Subject: Small electric rock crawler chassis for our build-it-yourself range

Hello,

We sell toy cars that the owner finishes at home, and contract factories make them for us. We now need an electric rock crawler chassis with drive, steering, suspension, wheels and battery. The owner adds a receiver and a body, together up to 150 g. We'll draw the body to your mounting points. We plan 100,000 a year.

It should be no more than 240 mm long and 135 mm wide, and weigh at most 250 g before anything is added. Fully loaded, it should do 0.7 m/s on a level floor and climb a 15° ramp in short spells. With one wheel on a 20 mm stone, the other three must stay on the ground. We want 14 mm free under the lowest point, a full turn inside a circle 1 m across, and half an hour of mixed play from a charge.

Our receiver runs from one 3.7 V lithium cell. It has two reversing outputs, one for drive and one for steering, each with about 0.3 ohm of its own. They are either on or off, and the board reads no position. The wheels must therefore straighten themselves when the stick is released, and the owner must be able to correct a drift by hand. All three connections are keyed two-pin plugs at 2 mm pitch, rated 2 A. The board locates on two 2.2 mm holes, 21.6 mm apart.

It will be used indoors and on dry, dusty garden ground. EN 71 and EN 62115 apply. The battery cover must need a tool, and its screw must stay with it. Owners should be able to change a wheel or a damaged suspension part with simple hand tools, without opening any gears.

Please tell us plainly where the design is tight.

Kind regards,
Product manager, build-it-yourself vehicles

The designer's answer:

**What the ramp and the stone ask for**

I allow 221 g for the chassis, so the loaded car weighs 371 g, or 3.64 N. On 15° the slope pulls with 3.64 × sin 15° = 0.94 N. With half the weight on one driven axle, the tyres need a friction coefficient of 0.26/0.48 = 0.54, which soft tyres should give on dry ground.

A 20 mm stone under one wheel twists the axles against each other by asin(20/101.4) = 11.4°, at a track of 101.4 mm. The suspension has to take that without lifting a wheel.

**One driven axle, with its motor inside**

A central motor could drive both axles and climb steeper ground. It would need jointed shafts to two moving axles, and joints inside the steered hubs. The ramp doesn't ask for that, so only the rear axle is driven. Its motor lies across the car behind the shaft, and the tray stays free for the receiver. The price is less grip when the rear wheels stand on loose ground.

There is no differential. A lifted rear wheel then can't take all the drive, but the car will push wide in tight turns.

The tyres are 60 mm across. The front skid reaches 14 mm below the axle, which leaves 16 mm; 55 mm tyres would leave 13.5 mm and miss the target. A 155 mm wheelbase makes the car 215 mm long.

**Rigid axles on four links**

The simplest way to follow the ground is to pivot one axle in the middle and fix the other. The body would then copy every tilt of the fixed axle. Independent arms would need jointed drive shafts. I choose two rigid axles, each on four links and two coil struts. The upper links form a V that holds the axle sideways, so no cross rod is needed.

Each strut moves 8 mm. With feet 46 mm apart, that gives each axle about 10° of roll, and the two together cover the 11.4°. The spring has 0.5 mm wire, a mean diameter of 7.7 mm and ten turns: 79,000 × 0.5⁴/(8 × 7.7³ × 10) = 0.135 N/mm. The full payload sinks the struts by about 3 mm, so they can then move both ways.

At stall the tyres push with 2.35 N. Moments about the upper pin put 2.35 × 41.3/18.9 = 5.1 N on the two lower links, which is little for nylon links with 2.2 mm necks: under 1 MPa.

**Gearing between pace and current**

A 130-size brushed motor, wound for 13,000 rpm at 4 V, drives three spur stages: 40/8 × 31/13 × 34/10 = 40.5:1. At 3.7 V the wheels turn at 297 rpm unloaded, or 0.93 m/s.

The ramp takes 0.94 N × 30 mm = 28 N mm at the wheels. At 90% a stage that is 0.96 mN m at the motor. With 5% rolling drag added, it draws about 0.63 A, under its 0.75 A fuse. A two-stage 20:1 train would be faster, but would draw about 0.9 A before any rolling drag.

Stall gives 71 N mm at the shaft. The ten-tooth gear carries the highest tooth load, 23 N mm/2.5 mm = 9.2 N on 3.5 mm of face. With a form factor of 0.3 that is about 18 MPa, against some 60 MPa at yield for acetal; wear and fatigue are to be tested. The shaft is 3 mm steel in greased 3.2 mm moulded bores.

**Steering without a position signal**

A servo needs a signal that this receiver doesn't give. A second 130 motor therefore drives a toothed sector through 14.1:1 and stalls against moulded stops at 25° of lock. A peg on the sector moves the tie bar, and a two-legged spring brings everything back.

The spring gives 0.082 × 130 = 10.7 N mm at centre and 13.9 at lock. I estimate the drag of motor and laden wheels at 9.9 N mm, which is too close to show that the wheels return. The motor gives 23 N mm at stall, and about 18 with a tired cell and the drive stalled too, against an estimated need of 17, or 18 with the trim knob at its end. The drag has to be measured; a stronger spring would also need a stronger motor.

The spring's fixed post is an eccentric knob under the nose. A turn of 45° each way shifts the straight-ahead position by about 7° at the wheels.

**Battery, leads and the 2 A plugs**

A 500 mAh pouch cell lies under the tray's deck. A small board beside it carries the cell's socket, a 1.5 A resettable fuse and a slide switch, reached through the hatch. The hatch has two tongues and an M2 screw. The screw's waist is 1.5 mm in a 1.8 mm hole, so it stays captive.

Each motor has a board with a capacitor and its own resettable fuse, lying on the can so that heat trips it. With both motors stalled, a cell at 3.7 V gives 3.7/2.11 ohm = 1.75 A, and a full one 4.2/2.11 = 2.0 A.

The housings and a slot in the bay wall squeeze the receiver's three leads to 0.8 of their size, to keep tugs away from the solder. Two posts with 2 mm pegs, 21.6 mm apart, locate the receiver.

**Materials and tools for 100,000 a year**

At this volume nearly everything is injection moulded.

- **ABS:** tray, towers, retainers, hatch, housings, bumper and rims. Walls are mostly about 1.2 mm, with 0.6° to 1° of draft. The tray needs one slide and each rim two.
- **Acetal:** knuckles, tie bar, trim knob, strut bodies, wheel drivers, pinions, the drive's second gear and the steering sector.
- **PA6:** links, plungers and the gears that run against acetal ones.
- **TPE:** the hollow tyres, stretched over the rims.
- **Steel:** shaft, stub axles and link pins are cold headed and knurled only where they grip. The springs are wound from wire.

Motors, cell, switch, plugs, gear pins, O-ring and screws are bought.

**Closing the axles first, and the struts last**

Both axle housings split at shaft height. Gears and motors are laid into the lower half one by one, and the upper half closes over them. Tray and axles then stand in one nest. The upper links go in under the towers, and the lower links under two screwed retainers.

Each strut's ball slides into the closed axle, its eye snaps over a stud on the tower, and a pin shuts the ball in. The pin stands out 4 mm from its tower. With the wheel off, a strut should therefore come out with pliers and a firm pull, and the gears stay closed. One screw holds each wheel.

**Check against the brief**

- **Length:** met, 215 mm over the tyres and about 221 mm at full lock.
- **Width:** met with the wheels straight, 121.4 mm; missed at full lock, where the front tyres reach about 138 mm across. Question to the buyer: may the 135 mm apply with the wheels straight? If not, each front wheel must sit 2 mm further in together with its knuckle, which takes off 2 × 2 = 4 mm, and their room beside the axle housing, the struts and their pins has to be worked out. The model that follows doesn't have this narrower front track.
- **Mass:** 221 g is an estimate; to be tested against 250 g.
- **Payload of 150 g:** met by calculation, with 3.5 mm of strut travel left outward and 4.5 mm inward.
- **Clearance:** met unladen, 16 mm against 14 mm at the front skid; how far the load flattens the hollow tyres is to be tested.
- **20 mm stone:** met by geometry, about 20° available against 11.4°. The springs shift only 0.135 × 2.3 × 46/101.4 = 0.14 N from a wheel that carries 0.9 N.
- **Speed:** about 0.82 m/s loaded, by calculation; to be tested.
- **15° ramp:** by calculation the current stays under the fuse's rating while the fuse is cool; a warm fuse holds less, so this and the grip are to be tested. The motor runs above its continuous 0.7 mN m, so this holds for spells only.
- **Turning circle:** about 0.85 m by geometry; to be tested, since the solid rear axle widens it.
- **Self-centring:** to be tested, with only 0.8 N mm to spare.
- **Hand correction:** about 7° each way by geometry; whether the O-ring holds the setting is to be tested.
- **Half an hour:** the cell allows a mean of 1.0 A; to be tested in mixed play.
- **Receiver:** plugs and holes met. A full cell with both motors stalled reaches the plugs' 2 A, with no margin unless a fuse trips, and the receiver's own current comes on top. The drive motor's stall current must come down before release; the steering motor has no torque to spare.
- **Battery cover:** met; it opens only with a screwdriver, and the screw's 2 mm thread can't drop through its 1.8 mm hole.
- **Body:** met, with four 3.7 mm studs on the towers, 107.1 mm apart along the car.
- **Repairs with hand tools:** met for wheels; struts and all links are to be tested. A screw boss leaves less than 2 mm at the inner ends of the front struts' pins, so no punch gets in. All eight lower pins therefore stand out 4 mm at their outer ends, where pliers can pull them once the wheel is off. Beside them, a front tyre at full lock comes in to 35 + (5.7 − 12.3 × sin 25°)/cos 25° = 35.6 mm from the car's middle. The pins end at 27.7 + 4 = 31.7 mm, which leaves 3.9 mm. How firmly their knurls hold against the pliers is to be tested. An upper link comes out only after both struts and the tower at its end of the car; its pin is then pushed out from the right with a punch thinner than 1.2 mm. An eye needs an estimated 47 N to pass its stud, and stud and tower start to yield at 50 to 60 N; to be tested. If they yield, the stud's head must be slimmer. A knuckle comes out only with the front housing, and so the gears, open; if the buyer counts it as suspension, it needs removable kingpins.
- **Dust:** to be tested. Housing seams and shaft bores have no seals.
- **EN 71 and EN 62115:** to be tested.

Holding full lock also loads the steering motor above its continuous rating. Its fuse should trip once the can is hot, which is to be tested, and steering is then lost until it cools. If normal play trips it, a motor that gives the same torque for less current must be found.

design.py (build123d, millimetres) builds the pieces and their assembly, and ends with product, the parts list, where each made piece names the folder of its shop programs. Its other words: bodies: what moves as one, the first standing still; joins: how the copies of a body hold; joints: a tree, each at 0 in the pose drawn; stops: copies that meet at the end of a range; loops: pins that close a linkage; couples: gears, screws, belts and cables; rolls: how it runs on the floor; springs: their two ends; cables: drawn only; order: each copy with the way it comes from, and how far; show: about six seconds of the product at work; along: threaded on before the wire is fixed; bends: pressed aside as the other moves; carries: the load of its use; yearly: how many are made in a year; spec: the ratings, loads, sizes and flows of such a product; drives: what moves each axis; tools: tool points with their payload. Part 1 of 4:

FILE: design.py
"""Electric rock crawler chassis: two rigid axles on four links and two coil struts each, rear drive, front steering.

The nose points to -y and +x is the car's left. Pieces of the frame are drawn from the middle of the tray's
underside, pieces of an axle from the middle of that axle, whose housing parts at z = 0.
"""
import math

from build123d import *


# Mouldings and screws
WALL = 1.2
DRAFT = 1.0
RIB_DRAFT = 0.6  # on thin walls and ribs
PLAY = 0.2  # running fits, on the diameter
SCREW_D, PILOT_D, CLEAR_D, HEAD_D = 2.0, 1.6, 2.3, 3.8  # thread-forming screws
BOSS_D, SPARE_PILOT_D = 4.8, 1.8  # the spare holes take the screws of the buyer's board and body
PIN_D, STEER_PIN_D = 2.0, 1.5  # pins of gears and links
LEAD_IN = 0.3  # at saddles, pockets and the holes of pins

# Stance
WHEELBASE = 155.0
TYRE_R = 30.0
WHEEL_X = 50.7  # middle of the tyre
RIDE_HEIGHT = 43.6  # underside of the tray
RAKE = 1.7  # the frame stands nose down

# Tyre: half sections as (r, z), from the flank to the crown, which is a zone of a sphere
TREAD_DEPTH, TYRE_WALL = 1.0, 2.0
CARCASS = [(20.6, 9.3), (25.0, 9.3), (27.0, 8.2), (None, 6.7)]
TREAD = [(21.0, 10.0), (25.0, 10.0), (27.6, 9.0), (None, 7.2)]
TYRE_HOLLOW = [(21.0, 7.6), (24.4, 7.4), (25.7, 6.6), (None, 5.6)]
TREAD_REPEATS = 18
TREAD_BLOCKS = [  # angle in the repeat, angle off the middle, outline
    (0.0, 1.7, [(-1.7, -1.8), (-0.5, -2.4), (1.8, -1.5), (2.3, 0.0), (0.8, 1.9), (0.0, 1.9), (-2.3, 0.1)]),
    (6.4, 7.6, [(-2.3, -0.1), (-0.2, -2.2), (1.4, -1.7), (1.9, -1.0), (1.7, 1.3), (0.0, 2.2), (-2.2, 0.6)]),
    (15.3, 8.2, [(-1.7, -1.8), (-0.6, -2.3), (2.3, -0.3), (2.3, 0.3), (0.2, 2.1), (-1.4, 1.4), (-1.9, 0.7)]),
]
LUG_SIDE = [(31, -2.2), (26.0, -1.7), (23.8, -1.0), (22.4, -1.5), (21.3, 0.0), (22.3, 1.3), (23.8, 2.1), (26.0, 1.7), (31, 2.2)]  # (r, along)
LUGS = [(1.0, 5.4, 7.3), (11.0, 6.2, 7.1)]  # angle, z of the lug's point, z of its shoulders
TREAD_NUB = (11.4, 11.6, 1.1, 0.5)  # angle in the repeat, angle off the middle, diameter, height

# Rim
RIM_FACE, RIM_BACK, FLANGE_T = 8.3, -8.2, 1.2
RING_R, RING_BORE_R, LIP_R = 15.0, 11.3, 19.0
OUTER_SEAT_R, INNER_SEAT_R = 12.8, 18.4
BEAD_STRETCH = (0.6, 0.4)  # outer and inner bead, on the radius: they drive by friction
DISH_BACK, DISH_FACE = 1.1, 2.3
HUB_R, HUB_BACK, HUB_CAP_R, HUB_CAP_TOP = 5.2, -9.3, 4.3, 3.7
RING_BOLTS, RING_BOLT_R, RING_BOLT_D = 18, 13.2, 1.5
SPOKES, HUB_NUTS = 6, 5
SPOKE_WINDOW = [(5.6, -1.3, 0.3), (8.6, 0.0, 0.3), (5.6, 1.3, 0.3)]
SPOKE_STAR = [(3.5, -3.3), (10.3, -0.3), (10.3, 0.3), (3.5, 3.3)]
LENS_R, LENS_SIZE = 9.0, (0.95, 2.2)
BARREL_RIB = [(9.4, DISH_BACK), (12.4, DISH_BACK), (17.8, -3.6), (17.8, -4.2), (16.2, -4.2)]  # (r, z)
HUB_RIB, RIM_RIB_T = [(4.8, DISH_BACK), (7.7, DISH_BACK), (5.6, HUB_BACK), (4.8, HUB_BACK)], 1.2
HEX_AF = 7.0  # wheel driver
DRIVER_X = 41.0  # inner end of the wheel driver
DRIVER_L = WHEEL_X + DISH_BACK - DRIVER_X
SHAFT_D, SHAFT_END = 3.0, 46.3
SHAFT_TIP_D, GEAR_SEAT_D, COLLAR_D = 2.9, 3.15, 4.4  # tips and seat over their knurls; the gears pass the tips freely
PRESS = 0.09  # a bore under the crests of its knurl

# Suspension
BALL_D, NECK_D, SOCKET_D = 4.0, 2.2, 6.8  # ball ends
LINK_EYE_D, LINK_EYE_W, CLEVIS_W, EYE_ROCK = 5.0, 2.8, 3.6, 11  # an eye rocks so many degrees on its pin
EYE_NECK_H = 2.8  # where the bar runs into the eye
CLEVIS_BACK, EYE_LAND = 2.7, 0.9  # an eye bears on its land
LINK_PIN_HOLE, PIN_KNURL = 2.05, (2.12, 1.9)  # the plain shank slides in, and only the knurl's crests bite: diameter, length
PIN_STOP, PUNCH_HOLE = 0.9, 1.2  # a pin ends on a shoulder in the far cheek; an upper pin is pushed out through it, a lower one is pulled
PIN_GRIP = 4.0  # a lower pin stands out of its tower so far, for pliers; a turned front tyre leaves 7.9
FOOT_PIN_Z = -2.3  # the pin that shuts a strut's foot in
LOWER_LINK, UPPER_LINK, STRUT = 43.5, 32.0, 45.5  # between centres
LINK_H, LINK_W, LINK_HOLE_D, LINK_RING_D, LINK_HOLE_PITCH = 4.4, 3.0, 2.2, 3.3, 4.6
LINK_TAPER, LOWER_HOLES, UPPER_HOLES = (4.4, 7.5), 6, 4  # the taper runs between these distances from a ball
LOWER_ON_TRAY = (11.0, 31.5, 0.5)
UPPER_ON_TRAY = (15.6, 39.4, 9.2)
LOWER_ON_AXLE = (23.0, -7.6)  # x, z
UPPER_ON_AXLE = (3.0, 11.3)  # x, z
FOOT_ON_AXLE = (23.0, 8.2)  # x, distance inboard of the axle
EYE_X, EYE_D, EYE_W = 19.5, 6.8, 2.6
STUD_D, STUD_HEAD_D, STUD_SLIT, STUD_PAD_D = 3.7, 4.6, 1.4, 5.4
STRUT_STUD_D, STUD_ROOT_D = 4.1, 5.2  # solid under the strut's eye, which springs over the head
STUD_OVAL = (4.7, 3.8)  # trims a strut stud's head, so that its girth is less than the eye's bore: width, height
STUD_FRAME = (1.4, 6.8, 29.4)  # inside the cheek, behind a strut's stud: thickness, width, top
TOP_SEAT, FOOT_SEAT, SEAT_D, SEAT_T = 7.2, 35.6, 9.2, 1.1  # spring faces, from the eye
STRUT_TUBE_D, STRUT_TUBE_END, PLUNGER_D = 6.4, 23.5, 3.9
DROOP, BUMP = 0.5, 7.5  # strut travel out and in, from where the empty car stands
PLUNGER_TIP, BARB_L, BARB_W, BARB_H, PRONG_L, PRONG_SLIT = 15.6, 1.6, 1.4, 0.6, 7.5, 1.6
FOOT_RIB, FOOT_RIB_T = (3.6, 2.4), 1.0  # under the lower seat: radius, length
SPRING_OD, SPRING_WIRE, SPRING_COILS, SPRING_FREE = 8.2, 0.5, 10, 29.8
SPRING_FITTED = round(FOOT_SEAT - TOP_SEAT - 0.1, 1)

# Tray
TRAY_X, TRAY_Y, TRAY_PARTING = 27.2, 29.7, 4.0
TRAY_TOP, SIDE_TOP, DECK_Z = 17.0, 20.7, 16.0
TRAY_IN_X = 25.7
SIDE_WALL = [(-29.7, 16), (-29.7, TRAY_TOP), (-27.5, SIDE_TOP), (24.2, SIDE_TOP), (24.2, 16)]  # (y, z)
DECK_Y, BAY_Y = 22.5, 21.2
WELL_FLOOR = 3.4
WING_Y, WING_RISE = 43.0, 11.5
WING_PLAN = [(26.9, 29.0), (26.4, 36.0, 12), (23.2, WING_Y, 5)]
WING_BEAD = (0.5, 1.2)  # along the sloping edge: how far it stands out, height
WING_WINDOW = [(19.8, 32.6), (23.6, 32.6), (22.8, 38.0), (19.8, 39.6)]
WELL_X, WELL_Y = 9.3, 35.2  # the well's middle bay
LEAD_NOTCH = (2.4, 7.0, 11.5)  # from x, to x, bottom; in the front bay's wall
RAIL_X, RAIL_T, RAIL_RIB_Z, RAIL_BOSS_Z = 7.8, 1.4, 16.5, 15.5
STEP_X, STEP_Y, STEP_CHEEK, STEP_RIBS, STEP_RIB_PITCH = 31.8, 28.2, 10.4, 12, 3.9
STEP_LIP = (1.0, 1.0)  # width, height
POCKET = [(13.0, -2.0), (TRAY_IN_X, -2.0), (TRAY_IN_X, 17.0), (13.0, 17.0), (13.0, 11.8), (4.5, 11.8), (7.8, 4.7), (13.0, 4.7)]
POCKET_FLOOR = 6.0
SIDE_HOLE = (6.7, 9.7, 4.4)  # y, z, diameter
BOARD_POST_X, BOARD_POST_D, BOARD_POST_TOP, BOARD_PEG_D, BOARD_PEG_TOP = 10.8, 3.4, 23.6, 2.0, 26.0
BOARD_BOSS_Y, BOARD_BOSS_TOP = -24.4, 24.5
CHANNEL = [(10.0, 18.0), (14.6, 18.0), (14.6, 24.2), (0, 24.2), (0, 22.8), (13.2, 22.8), (13.2, 19.4), (10.0, 19.4)]
CHANNEL_TOP, CHANNEL_SLOT = 32.0, (2.0, 5.0, 21.0)  # slot: from x, to x, bottom
EJECTOR_MARKS, EJECTOR_D = [(-21.5, -17.0), (21.0, -17.0), (-22.0, 13.0), (-2.0, 14.5)], 5.5
RETAINER_SCREW, WELL_BOSS_TOP = (17.5, 26.5), 13.5
HATCH_SCREW_Y = 26.5
HATCH_Z, HATCH_TONGUE_X, HATCH_TONGUE_W = 0.6, 10.0, 5.0
HATCH_TOP = HATCH_Z + WALL
INSERT_D, INSERT_L, INSERT_BOSS_D = 3.0, 3.0, 6.0  # M2 brass insert for the hatch's screw
HATCH_SCREW_L, WAIST_D, WAIST_L, CAPTIVE_HOLE = 5.0, 1.5, 1.8, 1.8  # its thread is run through the hatch once, and then can't fall out
LEAD_X, LEAD_HOLE, LEAD_SLOT_TOP = -23.0, (22.4, 28.4, 4.6), 5.0  # the supply lead's way out of the bay, which its plug passes
LEAD_GRIP = 0.8  # where a lead leaves a housing, it is squeezed to this share of its size
RETAINER_X, RETAINER_T, RETAINER_LUG_R = 21.0, 1.5, 4.6

# Battery and switch
CELL_SIZE, CELL_AT = (32.0, 20.0, 9.0), (-9.0, -10.5)
PAD_SIZE, PAD_AT = (20.0, 9.0, 5.5), (-12.0, -15.0)
SWITCH_BOARD, SWITCH_BOARD_T, SWITCH_BOARD_Z = (-25.0, 0.0, 2.0, 20.6), 1.6, 8.6  # its parts hang down from this z
SWITCH_AT, BOARD_SCREWS, SUPPLY_PADS = (-16.5, 6.6), [(-5.0, 6.6), (-15.6, 16.0)], {1: (LEAD_X, 16.4), -1: (LEAD_X, 13.6)}
SOCKET_Y, SOCKET_SIZE, SOCKET_AXIS, SOCKET_PINS = 16.6, (5.9, 4.8, 7.6), 2.1, 6.25  # JST S2B-PH-K: its axis over the board, its pins behind its mouth
BOARD_HOLES = {"screw": 2.2, "switch": 1.6, "socket": 0.75, "wire": 1.0}
SWITCH_L = 12.7  # body length along the travel
SWITCH_W = 6.9  # body width
SWITCH_H = 8  # body height, along the lever
SWITCH_TURN = 0  # 0: lever up from the board, 90: lever level with the board
SWITCH_MID = 4.0  # height of the body's middle above the board
SWITCH_LEVER = 3  # how far the lever stands out
SWITCH_LEVER_X = 4  # lever size along the travel
SWITCH_LEVER_Y = 3  # lever size across
SWITCH_TRAVEL = 4  # travel from one position to the next
SWITCH_WAYS = 2  # positions
SWITCH_PINS = [[-4.7, 0], [0, 0], [4.7, 0]]  # pins' places on the board, x and y
SWITCH_PEGS = []  # x of the frame's solder legs, if it has them
SWITCH_PIN = 1.2  # pin width

# Towers, by end of the car (-1 front, 1 rear); outlines as (y, z)
TOWER_Z, CHEEK_X, CHEEK_T, LEG_X = 22.0, 13.2, 1.6, 16.4
TOWER_SCREW_Y = {-1: -48.4, 1: 50.7}
TUBE_D, TUBE_BORE, TUBE_TOP = 7.4, 5.2, {-1: 27.2, 1: 38.2}
STRUT_STUD = {-1: (-48.8, 26.9), 1: (58.2, 26.9)}
BODY_STUD = {-1: (-57.1, 31.4), 1: (50.0, 31.8)}
CAGE_PIN = {-1: (-64.0, 24.9), 1: (64.0, 26.0)}
WEB_Y, WEB_T, WEB_TOP = {-1: -52.8, 1: 55.0}, 1.8, 29.0
KEEL, KEEL_T = [(CHEEK_X + CHEEK_T, TOWER_Z), (RAIL_X + RAIL_T, 19.0)], 1.6  # under the web, which carries both struts' loads to the screw: (x, z)
CHEEK = {-1: [(-41.6, TOWER_Z), (-43.6, 30.0, 4), (-58.5, 30.0), (-64.2, 28.0, 4), (-65.3, TOWER_Z)],
         1: [(42.0, TOWER_Z), (43.6, 30.0, 4), (53, 30.0), (65.2, 29.6, 4.5), (65.6, TOWER_Z)]}
LEG_FOOT = UPPER_ON_TRAY[2] + (BALL_D + PLAY) / 2 + 0.05  # holds the upper link's ball down
LEG = [(41.7, TOWER_Z), (40.6, TRAY_TOP), (38.0, 14.0), (38.0, LEG_FOOT), (40.4, LEG_FOOT), (44.4, LEG_FOOT + 1), (46.0, TOWER_Z)]
CUP_AT, CUP_D, CUP_BORE, CUP_TOP = (8.3, -61.6), 6.2, 4.2, 25.9
CLAW_X, CLAW_T, CLAW_BOTTOM = (6.6, 10.2), 1.6, 17.2
CLAW_HOOK, CLAW_HOOK_Y = [(-0.3, 18.0), (0.4, 18.6), (0.4, 19.3), (-0.3, 19.3)], (-62.6, -61.3)  # from the claw's inner face
CAGE_BOSS, CAGE_BOSS_TOP, TAIL_BOSS_Y, TAIL_BOSS_TOP = (8.4, 62.8), 30.6, 70.6, 26.5

# Motor FA-130
MOTOR_D, MOTOR_FLATS, MOTOR_L, MOTOR_SHAFT_D, MOTOR_SHAFT_L = 20.1, 15.1, 25.0, 2.0, 10.0  # the longest shaft that it is sold with
MOTOR_OVERALL, MOTOR_KNURL_D, MOTOR_END_PLAY = 38.0, 2.08, 0.6
MOTOR_NOSE, MOTOR_TAIL, MOTOR_BLOCK = (6.15, 1.7), (10.0, 2.3), (8.5, 1.4, 3.5)
TAG_X, TAG_Y, TAG_Z = 5.4, 8.5, -22.5

# A motor's board lies on the can's flat and under both tags; y runs from the terminal block toward the tail
MOTOR_BOARD, MOTOR_BOARD_T = [(4.7, -5.4), (6.6, -1.6), (6.6, 2.9), (4.4, 2.9), (4.4, -0.25, 0.5)], 0.8
WIRE_PAD = (3.4, -3.6)

# Gears
MODULE, PRESSURE_ANGLE, BACKLASH, SHIFT, TIP_TRIM = 0.5, 20.0, 0.12, 0.4, 0.08  # the small gears' tips are trimmed, to leave a land
PINION_Z, PINION_L, PINION_HUB = 8, 5.0, (5.4, 2.6)  # teeth, their length, the hub's diameter and length
FIRST_Z, SECOND_Z, AXLE_GEAR_Z = (40, 13), (31, 10), 34
IDLER_Z, SECTOR_Z, SECTOR_TEETH = (30, 8), 30, 9
DRIVE_RATIO = FIRST_Z[0] / PINION_Z * SECOND_Z[0] / FIRST_Z[1] * AXLE_GEAR_Z / SECOND_Z[1]
STEER_RATIO = IDLER_Z[0] / PINION_Z * SECTOR_Z / IDLER_Z[1]
GEAR_GAP = 0.4  # round the tips and beside the faces

# Axle housings
BEAM_Y, BEAM_Z = 5.5, 5.4
HOUSING_BOSS_D, HOUSING_BOSS_H, HOUSING_SEAT, SPIGOT_D, SPIGOT_H = 6.2, 5.6, -2.2, 3.4, 0.9
LINK_TOWER_W, LINK_TOWER_Y, LINK_TOWER_Z = 9.4, 13.8, (-10.6, 3.2)
FORK_SLOT, FORK_FLARE = 3.0, 17  # over a strut's foot
PIVOT_X, PIVOT_TOP = 7.2, 14.0

# Rear axle; gears as x of their faces
DRIVE_MOTOR_X = -4.0
DRIVE_MOTOR_Y = MODULE * (PINION_Z + FIRST_Z[0]) / 2
SECOND_Y = MODULE * (FIRST_Z[1] + SECOND_Z[0]) / 2
FIRST_X, SECOND_X, AXLE_GEAR_X, SECOND_PIN_X = (-0.7, 0.0, 2.4, 11.0), (8.8, 11.0, 15.7), (11.8, 12.1, 15.6), (7.5, 17.5)
FIRST_NECK = 2.0  # plain, between the first gear's two rings of teeth
COLLAR_X = FIRST_X[3] + PLAY / 2  # from here to the axle gear
POD_X = (DRIVE_MOTOR_X - MOTOR_L - MOTOR_TAIL[1], -0.4)
POD_SIDE = [(0.4, -11.0, 3), (23.6, -11.0, 5), (23.6, 11.2, 8), (0.4, 11.2, 1.5)]  # (y, z)
POD_SHOULDER = (-24.0, 8.6)  # x where the roof starts to fall, z at the pod's end
CASE_X, CASE_R, CASE_RIM = (7.1, 12.8), 9.8, (1.4, 0.2)  # the rim's width and height
GEAR_BLOCK = {1: [(3.2, 0), (3.2, 10.6), (19.0, 10.6), (26.4, 5.0), (26.4, 0)],  # (x, z), by half
              -1: [(8.6, 0), (8.6, -13.4), (18.6, -13.4), (26.4, -5.0), (26.4, 0)]}
GEAR_BLOCK_Y = (-5.2, 6.8)
STRIP_X, STRIP_Y, STRIP_TOP, STRIP_BOLTS, STRIP_BOLT_Y = (-13.2, 3.0), (-4.8, 2.2), 12.1, (-10.4, -5.2, 0.0), -1.2
POD_PLATE, POD_BOLTS = (-13.0, -0.9, 3.2, 16.6), [(-3.2, 6.0), (-3.2, 14.2)]
POD_LATCH = [(-6.0, 8.6), (-6.0, 11.8), (-11.0, 13.0), (-14.0, 11.8), (-20.0, 11.8), (-20.0, 8.6), (-14.0, 8.6), (-11.0, 7.4)]
LATCH_BLOCKS = [(-19.4, -15.2, 0.8), (-7.2, -6.3, 0.7)]  # from x, to x, height
REAR_BEAM_X, TUBE_END = 27.0, 40.8
AXLE_TUBE = [(26.0, 6.0), (28.4, 6.2), (28.6, 7.4), (30.6, 7.4), (30.8, 6.2), (33.0, 6.0), (33.3, 5.1), (TUBE_END - 0.2, 5.0)]  # (x, r)
REAR_SCREWS = [(35.5, 6.9), (-35.5, 6.9), (-10.2, -7.4), (2.0, 19.2)]
MOTOR_RIBS_X, DRIVE_LEAD_X = (-6.0, -11.0), -16.4

# Front axle; gears as y of their faces
KINGPIN_X, KINGPIN_D, KINGPIN_END, KNUCKLE_Z = 35.0, 3.0, 8.7, 5.5
KNUCKLE_TUBE, KNUCKLE_POST_D = (-3.2, 5.8, 6.0), 4.8  # from x, to x, diameter
STUB_HEAD = (5.0, 1.0)
ARM, ARM_BOSS_D, ARM_BOSS_Z, ARM_SPIGOT_D = 11.2, 5.6, (-3.0, 2.4), 4.0
LOCK = 25.0  # at the wheels
EAR_R, EAR_Z, EAR_RAMP_X, FRONT_BEAM_X = 4.4, (5.7, 7.9), (24.6, 27.4), 29.6
BAR_W, BAR_EYE_D, BAR_MID_Z, BAR_END_Z, BAR_CRANK_X = 2.5, 6.2, (-8.2, -5.2), (-5.3, -3.1), (20.4, 25.4)
FORK_X, FORK_Z, PEG_D, PEG_R = 3.6, (-11.8, -4.2), 2.8, 7.5
BAR_TRAVEL, BAR_SLOT = ARM * math.sin(math.radians(LOCK)), 1.1
SECTOR_SWING = math.degrees(math.asin(BAR_TRAVEL / PEG_R))
STEER_MOTOR_Y = 3.5
IDLER_X = MODULE * (PINION_Z + IDLER_Z[0]) / 2
IDLER_Y, IDLER_HUB_D, IDLER_PIN_Y = (1.2, 0.6, -1.6, -11.5, -15.5), 6.0, (2.4, -17.6)
SECTOR_Y, SECTOR_HUB_D, SECTOR_PIN_Y = (-9.1, -12.9, -15.3, -24.5), 3.7, (-7.8, -25.8)
COIL_Y, COIL_R, COIL_WIRE, COIL_PITCH = -19.1, 2.3, 0.5, 0.55
COIL_CROSS, COIL_BEND_R = 10, 1.0  # each end runs so many degrees past the bottom, and is then bent down
COIL_TURNS = 9 + COIL_CROSS / 180
COIL_LEG = (5.0, 6.1)  # under the axis: where the slanting legs cross the cam's middle, and their tips
COIL_PRELOAD = 130  # at 0.082 N mm a degree: 10.7 N mm at centre, where motor and laden wheels drag with 9.9, and 13.9 at lock
SPRING_LUG = (3.35, 1.0, -21.2)  # radius, thickness, y of its end
TRIM_Y, TRIM_D, TRIM_BOTTOM = -20.2, 6.5, -13.9
TRIM_FLANGE, TRIM_CAM, TRIM_THROW, TRIM_SWING = (8.8, -7.4, -6.6), (2.7, -4.15), 1.3, 45
TRIM_EAR = (4.45, 2.4)  # flats that meet the nose's wall at the ends of the swing: distance, length
TRIM_POST = (3.4, 4.6, -21.4, -23.3)  # holds the knob down on its O-ring
BOX_X, BOX_Y, BOX_TOP, BOX_BOTTOM, BOX_SHOULDER = 14.0, (-18.4, 6.0), 9.2, -9.4, 3.0
CRADLE_Y, CRADLE_SHOULDER = 16.0, 3.6  # the box runs on beside the motor
GEAR_COVER_X, GEAR_COVER_Y = 18.7, (-3.3, 2.6)
NOSE_PLAN, NOSE_TOP = [(12.0, -17.0), (12.0, -23.2), (9.4, -25.8)], 5.4
NOSE_BAND = (2.2, 0.5)  # z of its underside, how far it stands out
NOSE_PANEL, NOSE_PANEL_Y = [(6.0, -9.2), (6.0, -2.6), (7.2, -1.4), (7.2, -0.2)], -26.7
NOSE_SLOT = (3.2, -6.2, -1.6, 1.1)  # x, from z, to z, width
SKID_X, SKID_SIDE = 15.8, [(-16.7, -9.2), (-16.7, -14.0, 1), (-7.0, -14.0, 4.5), (-6.0, -9.2)]
BAR_WINDOW_Y = (-ARM - BAR_W / 2 - PLAY, -ARM + BAR_W / 2 + PLAY)
HUMP_PLAN, HUMP_TOP = [(4.0, 18.6), (7.8, 27.2)], 11.0  # over the motor's board; stepped, so that the upper links clear it
LEDGE_PLAN, LEDGE_TOP, HUMP_WALL = [(5.6, 18.3), (8.0, 23.1)], 9.7, 1.05
WIRE_WAY_TOP = HUMP_TOP - WALL
CROSSBAR, CROSSBAR_Y = [(10.0, 10.6), (13.6, 8.0)], (-2.6, 2.3)
WING_BLOCK = (13.0, 25.4, -7.4, -3.0, 2.8, 6.6)
DECK_PLATE, DECK_WINDOW, DECK_BOLTS, DECK_RINGS = (7.4, -14.0, -3.2, 10.1), (2.7, -12.0, -4.2), [(5.1, -5.2), (5.1, -10.0)], 5
FRONT_SCREWS = [(21.6, -3.8), (-21.6, -3.8), (13.6, 12.0), (-13.6, 12.0)]

# Bumper; outlines as (x, z), those from the side as (y, z)
BUMPER_Y, BUMPER_PARTING = (-19.0, -20.6), -20.3
HOOP, HOOP_FOOT, HOOP_LEAN = [(12.2, 13.0), (7.4, 24.2, 2.5)], 13.0, 6.0
HOOP_WINDOWS = [[(-2.4, 14.4), (2.4, 14.4), (2.4, 21.0), (-2.4, 21.0)], [(5.0, 14.4), (9.2, 14.4), (6.3, 21.4), (5.0, 21.4)]]
FIN_X, FIN_T, FIN_SIDE = 3.7, 1.3, [(-20.0, 12.4), (-24.2, 12.4, 1.2), (-23.8, 18.5, 9), (-21.4, 23.0), (-20.0, 23.0)]
WINCH_AT, WINCH_R, WINCH_X, WINCH_TURNS = (-22.7, 8.4), 2.3, 8.1, 9
ROPE_D, GRID_BAR = 1.2, 0.7
WINCH_BLOCK = (6.4, 11.6, -23.6, 11.4)  # from x, to x, front, top
BUMPER_SCREWS, BUMPER_SCREW_L = [(8.6, -21.5), (-8.6, -21.5)], 12.0  # from below, through both halves of the nose
LAMP_BRACKET = (11.0, 13.6, 7.0, 12.6)  # behind a lamp
LAMP_AT, LAMP_SIZE, LAMP_Y, LAMP_LENS, LAMP_DOME_R, LAMP_GRID = (17.0, 10.7), 10.4, (-20.0, -22.0), 8.6, 8.0, 2.3
LAMP_BOWL = (9.0, 2.6, 22)  # behind a lamp: size, depth, slope
STAY_X, STAY_SIDE = 10.2, [(-19.2, 9.4), (-9.5, 9.4), (-19.2, 13.4)]
BRACE_SIDE = [(-19.2, 10.3), (-13.6, 10.3), (-15.0, 14.0, 3), (-19.2, 14.0)]

# Leads
WIRE_D, SUPPLY_D, SLEEVE_D, PLUG_SIZE, PLUG_PITCH = 1.1, 1.5, 2.8, (4.8, 3.2, 6.4), 2.0
PLUG_FLANGE = 1.6
KNOT_AT, KNOT_R = (-20.8, 28.0, 66.4), 3.0  # in the supply lead

FRAME = Pos(0, 0, RIDE_HEIGHT) * Rot(RAKE, 0, 0)
AXLE = {end: Pos(0, end * WHEELBASE / 2, TYRE_R) for end in (-1, 1)}
SIDES = (1, -1)


# ---------------------------------------------------------------- where the links end

def placed(location, *point):
    return (location * Pos(*point)).position


def on_tray(point, end, side=1):
    return placed(FRAME, side * point[0], end * point[1], point[2])


def link_seat(point, on_axle, length, end):
    """The eye on the axle that lies one link's length from its ball on the tray."""
    start, (x, z) = on_tray(point, end) - AXLE[end].position, on_axle
    return Vector(x, start.Y + end * math.sqrt(length ** 2 - (x - start.X) ** 2 - (z - start.Z) ** 2), z)


def strut_eye(end, side=1):
    return placed(FRAME, side * EYE_X, *STRUT_STUD[end])


def strut_seat(end):
    start, x, y = strut_eye(end) - AXLE[end].position, FOOT_ON_AXLE[0], -end * FOOT_ON_AXLE[1]
    return Vector(x, y, start.Z - math.sqrt(STRUT ** 2 - (x - start.X) ** 2 - (y - start.Y) ** 2))


def flipped(point, side):
    return Vector(side * point.X, point.Y, point.Z)


def line_of(kind, end, side):
    """The ends of a link or strut: on the frame, and on the axle."""
    top, foot = {"lower": (on_tray(LOWER_ON_TRAY, end), link_seat(LOWER_ON_TRAY, LOWER_ON_AXLE, LOWER_LINK, end)),
                 "upper": (on_tray(UPPER_ON_TRAY, end), link_seat(UPPER_ON_TRAY, UPPER_ON_AXLE, UPPER_LINK, end)),
                 "strut": (strut_eye(end), strut_seat(end))}[kind]
    return flipped(top, side), flipped(foot + AXLE[end].position, side)


# ---------------------------------------------------------------- sketches and features

def outline(points):
    """A sketch through its corners; a third number rounds that corner."""
    with BuildSketch() as sketch:
        Polygon(*[p[:2] for p in points], align=None)
        for p in points:
            if len(p) > 2:
                fillet(sketch.vertices().sort_by_distance((p[0], p[1], 0))[0], p[2])
    return sketch.sketch


def both(points):
    """Half an outline, closed by its mirror image."""
    return [*points, *[(-p[0], *p[1:]) for p in reversed(points) if p[0]]]


def sided(points, su=1, sv=1):
    return [(su * p[0], sv * p[1], *p[2:]) for p in points]


def oblong(u0, u1, v0, v1, radius=0):
    return [(u, v, radius) if radius else (u, v) for u, v in ((u0, v0), (u1, v0), (u1, v1), (u0, v1))]


def disc(d, u=0, v=0):
    with BuildSketch() as sketch:
        with Locations((u, v)):
            Circle(d / 2)
    return sketch.sketch


def stadium(d, u0, v0, u1, v1):
    with BuildSketch() as sketch:
        SlotCenterPoint(((u0 + u1) / 2, (v0 + v1) / 2), (u1, v1), d)
    return sketch.sketch


def hexagon(across, u=0, v=0):
    with BuildSketch() as sketch:
        with Locations((u, v)):
            RegularPolygon(across / 2, 6, major_radius=False)
    return sketch.sketch


def grown(shape, amount):
    with BuildSketch() as sketch:
        add(outline(shape) if isinstance(shape, list) else shape)
        offset(amount=amount, kind=Kind.INTERSECTION)
    return sketch.sketch


def pad(shape, start, stop, axis="z", lean=DRAFT, bevel=0):
    """A sketch or outline extruded along an axis; its draft narrows it on the way, and bevel breaks the far edge."""
    plane = {"x": Plane.YZ.offset(start), "y": Plane.XZ.offset(-start), "z": Plane.XY.offset(start)}[axis]
    way = Vector(*[math.copysign(axis == a, stop - start) for a in "xyz"])
    with BuildPart() as feature:
        extrude(plane * (outline(shape) if isinstance(shape, list) else shape), abs(stop - start), dir=way)
        if lean:
            draft(feature.faces().sort_by(Axis((0, 0, 0), way))[1:-1], Plane(plane.origin, z_dir=way), lean)
        if bevel:
            chamfer(feature.faces().sort_by(Axis((0, 0, 0), way))[-1].edges(), bevel)
    return feature.part


def prism(shape, start, stop, axis="z"):
    return pad(shape, start, stop, axis, lean=0)


def pilot(at, mouth, floor, d=PILOT_D):
    """A cored hole for a thread-forming screw."""
    return pad(disc(d + 0.1, *at), mouth, floor, lean=RIB_DRAFT)


def lump(plan, top, side=None, front=None, bottom=0, lean=DRAFT):
    """A drafted pad, trimmed to an outline seen from the side (y, z) and one seen from the front (x, z)."""
    with BuildPart() as feature:
        add(pad(plan, bottom, top, lean=lean))
        for view, axis in ((side, "x"), (front, "y")):
            if view is not None:
                add(prism(view, -90, 90, axis), mode=Mode.INTERSECT)
    return feature.part


def turned(points, axis=Axis.Z):
    """A section revolved: (r, z) about z, or (x, r) about x."""
    with BuildPart() as feature:
        revolve((Plane.XZ if axis == Axis.Z else Plane.XY) * outline(points), axis)
    return feature.part


def drum(r, x0, x1, y, half):
    """One half of a barrel along x, with draft on its ends."""
    return lump(oblong(x0, x1, y - r - 1, y + r + 1), half * (r + 1), side=disc(2 * r, y))


def neck_slot(start, stop):
    return pad([(0.6, -1.35), (6.0, -2.5), (6.0, 2.5), (0.6, 1.35)], start, stop, lean=RIB_DRAFT)


def ball_pocket(ball, toward, deep, slot):
    """A ball drops into it from above, and the next piece shuts it; the neck's slot is so deep at the ball and at its far end."""
    r = (BALL_D + PLAY) / 2
    with BuildPart() as cut:
        with BuildSketch(Plane.XZ):
            with BuildLine():
                RadiusArc((0, -r), (r, 0), -r)
                Polyline((r, 0), (r + 0.02, BALL_D / 2 - 0.5), (r + LEAD_IN, BALL_D / 2 - 0.1), (r + LEAD_IN + deep / 100, deep), (0, deep), (0, -r))
            make_face()
        revolve(axis=Axis.Z)
        add(neck_slot(deep, -8) & prism([(0, -slot[0]), (6.5, -slot[1]), (6.5, 12), (0, 12)], -4, 4, "y"))
    return Plane(ball, x_dir=(toward.X, toward.Y, 0), z_dir=(0, 0, 1)).location * cut.part


def saddle(d, u, start, stop, axis):
    """A round seat between two halves of a housing, with a lead-in on each."""
    r = d / 2
    with BuildSketch() as section:
        with Locations((u, 0)):
            Circle(r)
            add(outline(both([(r - 0.25, -0.5), (r + LEAD_IN, 0), (r - 0.25, 0.5)])))
    return prism(section.sketch, start, stop, axis)


def mouth(plan, half):
    """The lead-in round a pocket in one half of a housing."""
    return pad(grown(plan, LEAD_IN), 0, half * 0.6, lean=40)


def clevis(eye, toward, opens, flare, floor):
    """The slot for a link's eye. It flares to the side that the link slants to, from and to (across, along); floor is its depth as (along, up)."""
    half, r, sx, sy = CLEVIS_W / 2, LINK_EYE_D / 2 + PLAY, math.copysign(1, toward.X), math.copysign(1, toward.Y)
    reach = floor[-1][0]
    plan = [(-half, -r), (half, -r), *flare, (flare[-1][0], reach), (-half, reach)]
    side = [(-r - 1, 4), (-r - 1, -0.8), (-r, -0.8), (-1.2, -r), *floor, (reach, 4)]
    return Pos(eye) * lump(sided(plan, sx, sy), -opens * 6, side=sided(side, sy, opens), bottom=opens * 3, lean=RIB_DRAFT)


def ball_cup(ball, toward, start, stop):
    """One half of a socket that is screwed shut round its ball."""
    with BuildPart() as cut:
        Sphere((BALL_D + PLAY) / 2)
        add(neck_slot(start, stop))
    return Plane(ball, x_dir=(toward.X, toward.Y, 0), z_dir=(0, 0, 1)).location * cut.part


def bolt_head(x, y, z):
    """A moulded dummy bolt."""
    with BuildPart() as head:
        add(prism(disc(2.7, x, y), z - 0.3, z + 0.5))
        add(prism(hexagon(1.4, x, y), z + 0.1, z + 1), mode=Mode.SUBTRACT)
    return head.part


def gear(teeth, shift=0.0):
    """An involute gear's outline, with a tooth on +x."""
    pitch, angle = MODULE * teeth / 2, math.radians(PRESSURE_ANGLE)
    base, tip, root = pitch * math.cos(angle), tip_r(teeth, shift), pitch - MODULE * (1.25 - shift)
    involute = lambda a: math.tan(a) - a
    thick = MODULE * (math.pi / 2 + 2 * shift * math.tan(angle)) - BACKLASH / 2
    half = lambda r: thick / (2 * pitch) + involute(angle) - involute(math.acos(min(base / r, 1)))
    polar = lambda r, a: (r * math.cos(a), r * math.sin(a))
    low, step = max(base, root), 2 * math.pi / teeth
    with BuildSketch() as sketch:
        with BuildLine():
            for a in [k * step for k in range(teeth)]:
                for s in SIDES:
                    ThreePointArc(*[polar(r, a + s * half(r)) for r in (low, (low + tip) / 2, tip)])
                    if root < low:
                        Line(polar(root, a + s * half(low)), polar(low, a + s * half(low)))
                Line(polar(tip, a - half(tip)), polar(tip, a + half(tip)))
                Line(polar(root, a + half(low)), polar(root, a + step - half(low)))
        make_face()
    return sketch.sketch


def tip_r(teeth, shift=0.0):
    return MODULE * (teeth / 2 + 1 + shift) - (TIP_TRIM if shift > 0 else 0)


# ---------------------------------------------------------------- wheels

def tyre_section(half, crown, outer, inner):
    """A revolved body with this flank and crown radius, closed by the points of its outer and its inner bead."""
    flank = [(r or math.sqrt(crown ** 2 - z ** 2), z) for r, z in half]
    with BuildPart() as ring:
        with BuildSketch(Plane.XZ):
            with BuildLine():
                ThreePointArc(flank[-1], (crown, 0), sided(flank, 1, -1)[-1])
                Polyline(*flank[::-1], *outer, *inner, *sided(flank, 1, -1))
            make_face()
        revolve(axis=Axis.Z)
    return ring.part


def tread_repeat():
    """The blocks and shoulder lugs of one repeat; the tyre's other side is this one turned over."""
    root, high = TYRE_R - TREAD_DEPTH - 0.5, TYRE_R + 1
    skin = Rot(0, 0, 180) * tyre_section(TREAD, TYRE_R, [(TREAD[0][0], 8.9), (24.8, 8.7), (26.6, 7.8), (27.8, 6)], [(27.8, -6), (TREAD[0][0], -6)])
    blanks = [Rot(0, 0, a) * Rot(0, -off, 0) * pad(points, root, high, "x", lean=8) for a, off, points in TREAD_BLOCKS]
    for a, point, shoulder in LUGS:
        blanks.append(Rot(0, 0, a) * (prism(LUG_SIDE, 0, 11) & prism(both([(0.4, point), (2.4, shoulder), (2.4, 11)]), TREAD[0][0], high, "x")))
    a, off, d, height = TREAD_NUB
    blocks = [blank & skin for blank in blanks] + [Rot(0, 0, a) * Rot(0, -off, 0) * pad(disc(d + 0.3), root, TYRE_R - TREAD_DEPTH + height, "x", lean=15)]
    return blocks + [block.rotate(Axis.X, 180).rotate(Axis.Z, 180 / TREAD_REPEATS) for block in blocks]


def tyre_hollow():
    return tyre_section(TYRE_HOLLOW, TYRE_R - TREAD_DEPTH - TYRE_WALL, [(17.5, 6.9), (15.0, 5.2), (0, 5.2)], [(0, -5.0), (19.6, -5.0)])


def make_tyre():
    outer, inner = OUTER_SEAT_R - BEAD_STRETCH[0], INNER_SEAT_R - BEAD_STRETCH[1]
    front, back = RIM_FACE - FLANGE_T - 0.15, RIM_BACK + FLANGE_T + 0.15
    with BuildPart() as tyre:
        add(tyre_section(CARCASS, TYRE_R - TREAD_DEPTH, [(17.5, 8.9), (RING_R + 0.1, 8.0), (RING_R + 0.1, front), (outer, front), (outer, 0)],
                         [(inner, 0), (inner, back), (LIP_R + 0.1, back), (LIP_R + 0.1, -8.6)]))
        add(tyre_hollow(), mode=Mode.SUBTRACT)
        with PolarLocations(0, TREAD_REPEATS):
            add(tread_repeat())
    return tyre.part


def rim_rib(side):
    return lump(oblong(0, LIP_R, -RIM_RIB_T / 2, RIM_RIB_T / 2), HUB_BACK, front=side, bottom=DISH_BACK, lean=RIB_DRAFT)


def make_rim():
    front, back = RIM_FACE - FLANGE_T, RIM_BACK + FLANGE_T
    with BuildPart() as rim:
        with BuildSketch(Plane.XZ):  # bolt ring, barrel, lip, dish and hub
            add(outline([
                (RING_BORE_R, RIM_FACE), (RING_R, RIM_FACE), (RING_R, front + 0.05), (OUTER_SEAT_R, front - 0.1), (OUTER_SEAT_R, DISH_FACE),
                (INNER_SEAT_R, -3.4), (INNER_SEAT_R, back + 0.1), (LIP_R, back), (LIP_R, RIM_BACK), (INNER_SEAT_R - WALL + 0.2, RIM_BACK),
                (INNER_SEAT_R - WALL, -3.8), (OUTER_SEAT_R - 0.6, DISH_BACK), (HUB_R + 0.2, DISH_BACK), (HUB_R - 0.05, HUB_BACK), (0, HUB_BACK),
                (0, DISH_FACE), (2.7, DISH_FACE), (2.8, HUB_CAP_TOP), (HUB_CAP_R - 0.2, HUB_CAP_TOP), (HUB_CAP_R, DISH_FACE),
                (RING_BORE_R - 1.1, DISH_FACE), (RING_BORE_R - 0.9, 4.0), (RING_BORE_R - 0.1, 4.3)]))
        revolve(axis=Axis.Z)
        with PolarLocations(0, SPOKES):  # raised star, and ribs behind the dish
            add(prism(SPOKE_STAR, DISH_FACE, DISH_FACE + 0.5))
            add(rim_rib(BARREL_RIB))
        with PolarLocations(0, SPOKES, 180 / SPOKES):
            add(rim_rib(HUB_RIB))
        with PolarLocations(RING_BOLT_R, RING_BOLTS):
            add(pad(disc(RING_BOLT_D), RIM_FACE, RIM_FACE + 0.4, lean=15))
        with PolarLocations(HUB_CAP_R - 0.75, HUB_NUTS):
            add(pad(disc(1.0), HUB_CAP_TOP, HUB_CAP_TOP + 0.4, lean=10))
        with BuildSketch(Plane.XY.offset(DISH_BACK)):  # windows and screw hole
            with PolarLocations(0, SPOKES):
                add(outline(SPOKE_WINDOW))
            with PolarLocations(LENS_R, SPOKES, 180 / SPOKES):
                Ellipse(*LENS_SIZE)
            Circle(CLEAR_D / 2)
        extrude(amount=2.5, mode=Mode.SUBTRACT)
        add(pad(hexagon(HEX_AF + 0.3), HUB_BACK, DISH_BACK, lean=RIB_DRAFT), mode=Mode.SUBTRACT)
        add(pad(hexagon(HEX_AF + 0.7), HUB_BACK, HUB_BACK + 0.6, lean=30), mode=Mode.SUBTRACT)  # lead-in
        add(prism(disc(5.4), DISH_FACE, HUB_CAP_TOP), mode=Mode.SUBTRACT)
    return rim.part


def make_wheel_driver():
    with BuildPart() as driver:
        add(pad(hexagon(HEX_AF + 0.1), 0, DRIVER_L, lean=RIB_DRAFT, bevel=0.4))
        bore = (SHAFT_TIP_D - PRESS) / 2
        add(turned([(0, 0), (bore + 0.3, 0), (bore, 0.3), (bore, SHAFT_END - DRIVER_X), (0, SHAFT_END - DRIVER_X)]), mode=Mode.SUBTRACT)
        add(prism(disc(PILOT_D), 0, DRIVER_L), mode=Mode.SUBTRACT)
    return driver.part


SHAFT_TIP = [(SHAFT_D / 2, DRIVER_X - 0.2), (SHAFT_TIP_D / 2, DRIVER_X), (SHAFT_TIP_D / 2, SHAFT_END - 0.3), (SHAFT_TIP_D / 2 - 0.3, SHAFT_END), (0, SHAFT_END)]
REAR_SHAFT = [*sided(SHAFT_TIP[::-1], 1, -1), (SHAFT_D / 2, COLLAR_X), (COLLAR_D / 2, COLLAR_X), (COLLAR_D / 2, AXLE_GEAR_X[0]), (GEAR_SEAT_D / 2, AXLE_GEAR_X[0]),
              (GEAR_SEAT_D / 2, AXLE_GEAR_X[2] - 0.3), (SHAFT_D / 2, AXLE_GEAR_X[2]), *SHAFT_TIP]
STUB_X = KINGPIN_X + KNUCKLE_TUBE[0] - PLAY / 2
STUB_AXLE = [(0, -STUB_HEAD[1]), (STUB_HEAD[0] / 2 - 0.3, -STUB_HEAD[1]), (STUB_HEAD[0] / 2, 0.3 - STUB_HEAD[1]), (STUB_HEAD[0] / 2, 0),
             (SHAFT_D / 2, 0), *[(r, x - STUB_X) for r, x in SHAFT_TIP]]


def make_rear_shaft():  # knurled under the wheel drivers, and under the axle gear, which stops on the collar
    with BuildPart() as shaft:
        revolve(Plane.XZ * outline(REAR_SHAFT), Axis.Z)
    return shaft.part


def make_stub_axle():  # knurled under the wheel driver
    with BuildPart() as stub:
        revolve(Plane.XZ * outline(STUB_AXLE), Axis.Z)
    return stub.part


# ---------------------------------------------------------------- links and struts

def slant(kind):
    """How far a link stands off square to its pin, in degrees."""
    length, tray, axle = {"lower": (LOWER_LINK, LOWER_ON_TRAY, LOWER_ON_AXLE), "upper": (UPPER_LINK, UPPER_ON_TRAY, UPPER_ON_AXLE)}[kind]
    return math.degrees(math.asin(abs(tray[0] - axle[0]) / length))


def eye_bore(pin_d, wide):
    """A land, and a flare on each side of it, so that the eye can rock."""
    land, flare = (pin_d + PLAY) / 2, (wide - EYE_LAND / 2) * math.tan(math.radians(EYE_ROCK))
    return turned(both([(wide, 0), (wide, land + flare), (EYE_LAND / 2, land)]), Axis.X)


def link(length, holes, angle):
    """An eye for the axle's pin, which lies along x, and a bar that slants off to a ball for the tray."""
    (root, shoulder), turn = LINK_TAPER, Rot(0, angle, 0)
    with BuildPart() as bar:
        add(prism(both([(EYE_NECK_H / 2, PIN_D / 2), (EYE_NECK_H / 2, root), (LINK_H / 2, shoulder), (LINK_H / 2, length - shoulder), (NECK_D / 2 + 0.1, length - root)]), -LINK_W / 2, LINK_W / 2, "x"))
        add(prism(both([(NECK_D / 2 - 0.3, PIN_D / 2), (NECK_D / 2, root), (LINK_W / 2, shoulder - 1), (LINK_W / 2, length - shoulder + 1), (NECK_D / 2 + 0.1, length - root)]), -LINK_H, LINK_H, "y"), mode=Mode.INTERSECT)
        add(prism(disc(NECK_D), length - shoulder, length))
        with Locations((0, 0, length)):
            Sphere(BALL_D / 2)
    middle, pitch = placed(turn, 0, 0, length / 2).Z, placed(turn, 0, 0, LINK_HOLE_PITCH).Z
    row = lambda d: [prism(disc(d, 0, middle + (k - (holes - 1) / 2) * pitch), -length, length, "x") for k in range(holes)]
    with BuildPart() as part:
        add(turn * bar.part)
        for s in SIDES:  # sunk flanks, with a ring left round each hole
            add(turn * prism(stadium(LINK_H - 1.4, 0, shoulder + 1.2, 0, length - shoulder - 1.2), s * (LINK_W / 2 - 0.3), s * LINK_W, "x") - row(LINK_RING_D), mode=Mode.SUBTRACT)
        add([pad(disc(LINK_EYE_D), 0, s * LINK_EYE_W / 2, "x", lean=0, bevel=0.2) for s in SIDES])
        add([eye_bore(PIN_D, LINK_EYE_W), *row(LINK_HOLE_D)], mode=Mode.SUBTRACT)
    return part.part


def make_lower_link():
    return link(LOWER_LINK, LOWER_HOLES, slant("lower"))


def make_upper_link():
    return link(UPPER_LINK, UPPER_HOLES, slant("upper"))


def link_pin_profile(length, grip=0.0):
    """The knurl ends at length; a plain grip may run on from there."""
    crest, knurl = PIN_KNURL
    end = [(PIN_D / 2, length), (PIN_D / 2, length + grip - LEAD_IN), (PIN_D / 2 - LEAD_IN, length + grip)] if grip else [(crest / 2 - 0.2, length)]
    return [(0, 0), (PIN_D / 2 - LEAD_IN, 0), (PIN_D / 2, LEAD_IN), (PIN_D / 2, length - knurl - 0.2), (crest / 2, length - knurl), (crest / 2, length - 0.2), *end, (0, length + grip)]


LOWER_PIN, UPPER_PIN = link_pin_profile(LINK_TOWER_W - PIN_STOP, PIN_GRIP), link_pin_profile(2 * PIVOT_X - PIN_STOP)


def make_lower_link_pin():  # also shuts a strut's foot in; knurled only where it sits in the outer cheek, and plain where pliers pull it
    with BuildPart() as part:
        revolve(Plane.XZ * outline(LOWER_PIN), Axis.Z)
    return part.part


def make_upper_link_pin():  # knurled only where it sits in the left cheek
    with BuildPart() as part:
        revolve(Plane.XZ * outline(UPPER_PIN), Axis.Z)
    return part.part


def spring_seat(face, back):
    """A seat's disc, thinner toward its rim for draft."""
    lean = math.copysign(0.06, back - face)
    return turned([(0, face - lean), (SEAT_D / 2, face + lean), (SEAT_D / 2, back - lean), (0, back + lean)])

def strut_bore():
    r = (PLUNGER_D + PLAY) / 2
    return turned([(0, PLUNGER_TIP - BUMP), (r - 0.05, PLUNGER_TIP - BUMP), (r + 0.1, STRUT_TUBE_END - 0.4), (r + 0.45, STRUT_TUBE_END), (0, STRUT_TUBE_END)])


def make_strut_body():
    root = TOP_SEAT - SEAT_T + 0.1  # neck and gussets end inside the seat, past its draft
    with BuildPart() as body:
        add(prism(disc(EYE_D), -EYE_W / 2, EYE_W / 2, "x"))
        add(prism(both([(2.6, 1.0), (3.2, root)]), -EYE_W / 2 + 0.1, EYE_W / 2 - 0.1, "x"))
        add(prism(both([(1.0, 3.6), (3.0, root)]), -0.6, 0.6, "y"))  # gussets
        add(spring_seat(TOP_SEAT, TOP_SEAT - SEAT_T))
        add(pad(disc(STRUT_TUBE_D), TOP_SEAT - 0.5, STRUT_TUBE_END, lean=0, bevel=0.3))
        add(eye_bore(STRUT_STUD_D, EYE_W), mode=Mode.SUBTRACT)
        add(strut_bore(), mode=Mode.SUBTRACT)
        slot = BARB_W / 2 + PLAY / 2  # the barbs' slots end the travel
        add(prism(oblong(-slot, slot, PLUNGER_TIP - BUMP, PLUNGER_TIP + BARB_L + DROOP), -STRUT_TUBE_D, STRUT_TUBE_D, "x"), mode=Mode.SUBTRACT)
    return body.part


def make_strut_plunger():
    r = PLUNGER_D / 2
    with BuildPart() as plunger:
        add(pad(disc(PLUNGER_D), FOOT_SEAT + 0.5, PLUNGER_TIP, lean=0, bevel=0.3))
        add(spring_seat(FOOT_SEAT, FOOT_SEAT + SEAT_T))
        add(turned([(0, FOOT_SEAT + 0.5), (2.2, FOOT_SEAT + 0.5), (2.2, FOOT_SEAT + 1.6), (NECK_D / 2, FOOT_SEAT + 4.0), (NECK_D / 2, STRUT), (0, STRUT)]))
        with Locations((0, 0, STRUT)):
            Sphere(BALL_D / 2)
        rib = both([(FOOT_RIB[0], FOOT_SEAT + 0.5), (FOOT_RIB[0], FOOT_SEAT + SEAT_T + 0.5), (NECK_D / 2 - 0.2, FOOT_SEAT + SEAT_T + FOOT_RIB[1])])
        add([prism(rib, -FOOT_RIB_T / 2, FOOT_RIB_T / 2, axis) for axis in "xy"])
        barb = turned([(0, PLUNGER_TIP + 0.1), (r - 0.25, PLUNGER_TIP + 0.1), (r + BARB_H, PLUNGER_TIP + BARB_L - 0.3), (r + BARB_H, PLUNGER_TIP + BARB_L), (0, PLUNGER_TIP + BARB_L)])
        add(barb & prism(oblong(-SEAT_D, SEAT_D, -BARB_W / 2, BARB_W / 2), 0, STRUT))  # the prongs' tips close by 0.6 each on the way in
        add(prism(stadium(PRONG_SLIT, 0, PLUNGER_TIP - 1, 0, PLUNGER_TIP + PRONG_L), -r - 1, r + 1, "y"), mode=Mode.SUBTRACT)
    return plunger.part


def make_strut_spring():
    with BuildPart() as spring:
        with BuildSketch():
            Circle(SPRING_OD / 2)
            Circle(SPRING_OD / 2 - SPRING_WIRE, mode=Mode.SUBTRACT)
        extrude(amount=SPRING_FITTED)
    return spring.part


# ---------------------------------------------------------------- frame

def wing_floor(lift):
    """Side view of all that lies above the tray's sloping underside, raised by lift."""
    return both([(TRAY_Y + 0.6, WELL_FLOOR + lift), (WING_Y + 0.2, WING_RISE + lift), (WING_Y + 0.2, 40)])


def rail_foot(end):
    return abs(TOWER_SCREW_Y[end]) + 4, 18.5


def tray_end(end):
    """The wings at one end of the tray, and the rails that carry its tower."""
    reach = abs(TOWER_SCREW_Y[end])
    with BuildPart() as wing:
        add(lump(sided(both(WING_PLAN), 1, end), TRAY_TOP, side=wing_floor(0), bottom=WELL_FLOOR))
        slope = [(y, z) for y, z in wing_floor(0)[:2]]
        bead = sided([*slope, *[(y, z + WING_BEAD[1]) for y, z in slope[::-1]]], end)
        add(prism(grown(sided(both(WING_PLAN), 1, end), WING_BEAD[0]), 0, TRAY_TOP) & prism(bead, -STEP_X, STEP_X, "x"))
        add(pad(sided(oblong(-RAIL_X, RAIL_X, WELL_Y + WALL + 0.1, WING_Y + 1), 1, end), TRAY_TOP, 0, lean=RIB_DRAFT), mode=Mode.SUBTRACT)
        rail = sided([(WING_Y - 1, WING_RISE), (WING_Y + 0.2, WING_RISE), rail_foot(end), (reach + 4, TOWER_Z), (WING_Y + 3, TOWER_Z), (WING_Y - 1, TRAY_TOP)], end)
        for s in SIDES:
            add(lump(sided(oblong(RAIL_X - 0.1, RAIL_X + RAIL_T, WING_Y - 1, reach + 4), s, end), TOWER_Z, side=rail, bottom=WING_RISE, lean=RIB_DRAFT))
        add(pad(sided(oblong(-RAIL_X - 0.5, RAIL_X + 0.5, reach - 0.7, reach + 0.7), 1, end), RAIL_RIB_Z, TOWER_Z, lean=RIB_DRAFT))
        add(pad(disc(BOSS_D, 0, end * reach), RAIL_BOSS_Z, TOWER_Z))
        add(pilot((0, end * reach), TOWER_Z, RAIL_BOSS_Z + 1), mode=Mode.SUBTRACT)
    return wing.part


def tray_rooms(end):
    """The well behind the battery bay and the two wing compartments."""
    inner, outer = TRAY_Y + WALL, WING_Y - WALL - 0.2
    well = both([(TRAY_IN_X, DECK_Y), (TRAY_IN_X, TRAY_Y - 0.1), (WELL_X, TRAY_Y - 0.1), (WELL_X, WELL_Y)])
    wing = [(WELL_X + WALL, inner), (25.4, inner), (25.0, 35.7, 11), (22.2, outer, 3.8), (RAIL_X + WALL, outer), (RAIL_X + WALL, WELL_Y + WALL), (WELL_X + WALL, WELL_Y + WALL)]
    return [lump(plan, 0, side=wing_floor(WALL + 0.1), bottom=TRAY_TOP, lean=RIB_DRAFT) for plan in (sided(well, 1, end), *[sided(wing, s, end) for s in SIDES])]


def upper_link_pocket(end, side):
    (x, y, z), (top, foot) = UPPER_ON_TRAY, line_of("upper", end, side)
    return ball_pocket(Vector(side * x, end * y, z), foot - top, TRAY_TOP - z + 0.5, (1.5, 5.0))


def lead_slot():
    """The slot in the bay's wall that both wires of the supply lead are pressed into, one over the other."""
    grip = LEAD_GRIP * SUPPLY_D / 2
    return Pos(LEAD_X) * prism(both([(2 * grip, 0), (grip + 0.03, HATCH_TOP), (grip - 0.03, LEAD_SLOT_TOP)]), BAY_Y - 1, DECK_Y + 0.5, "y")
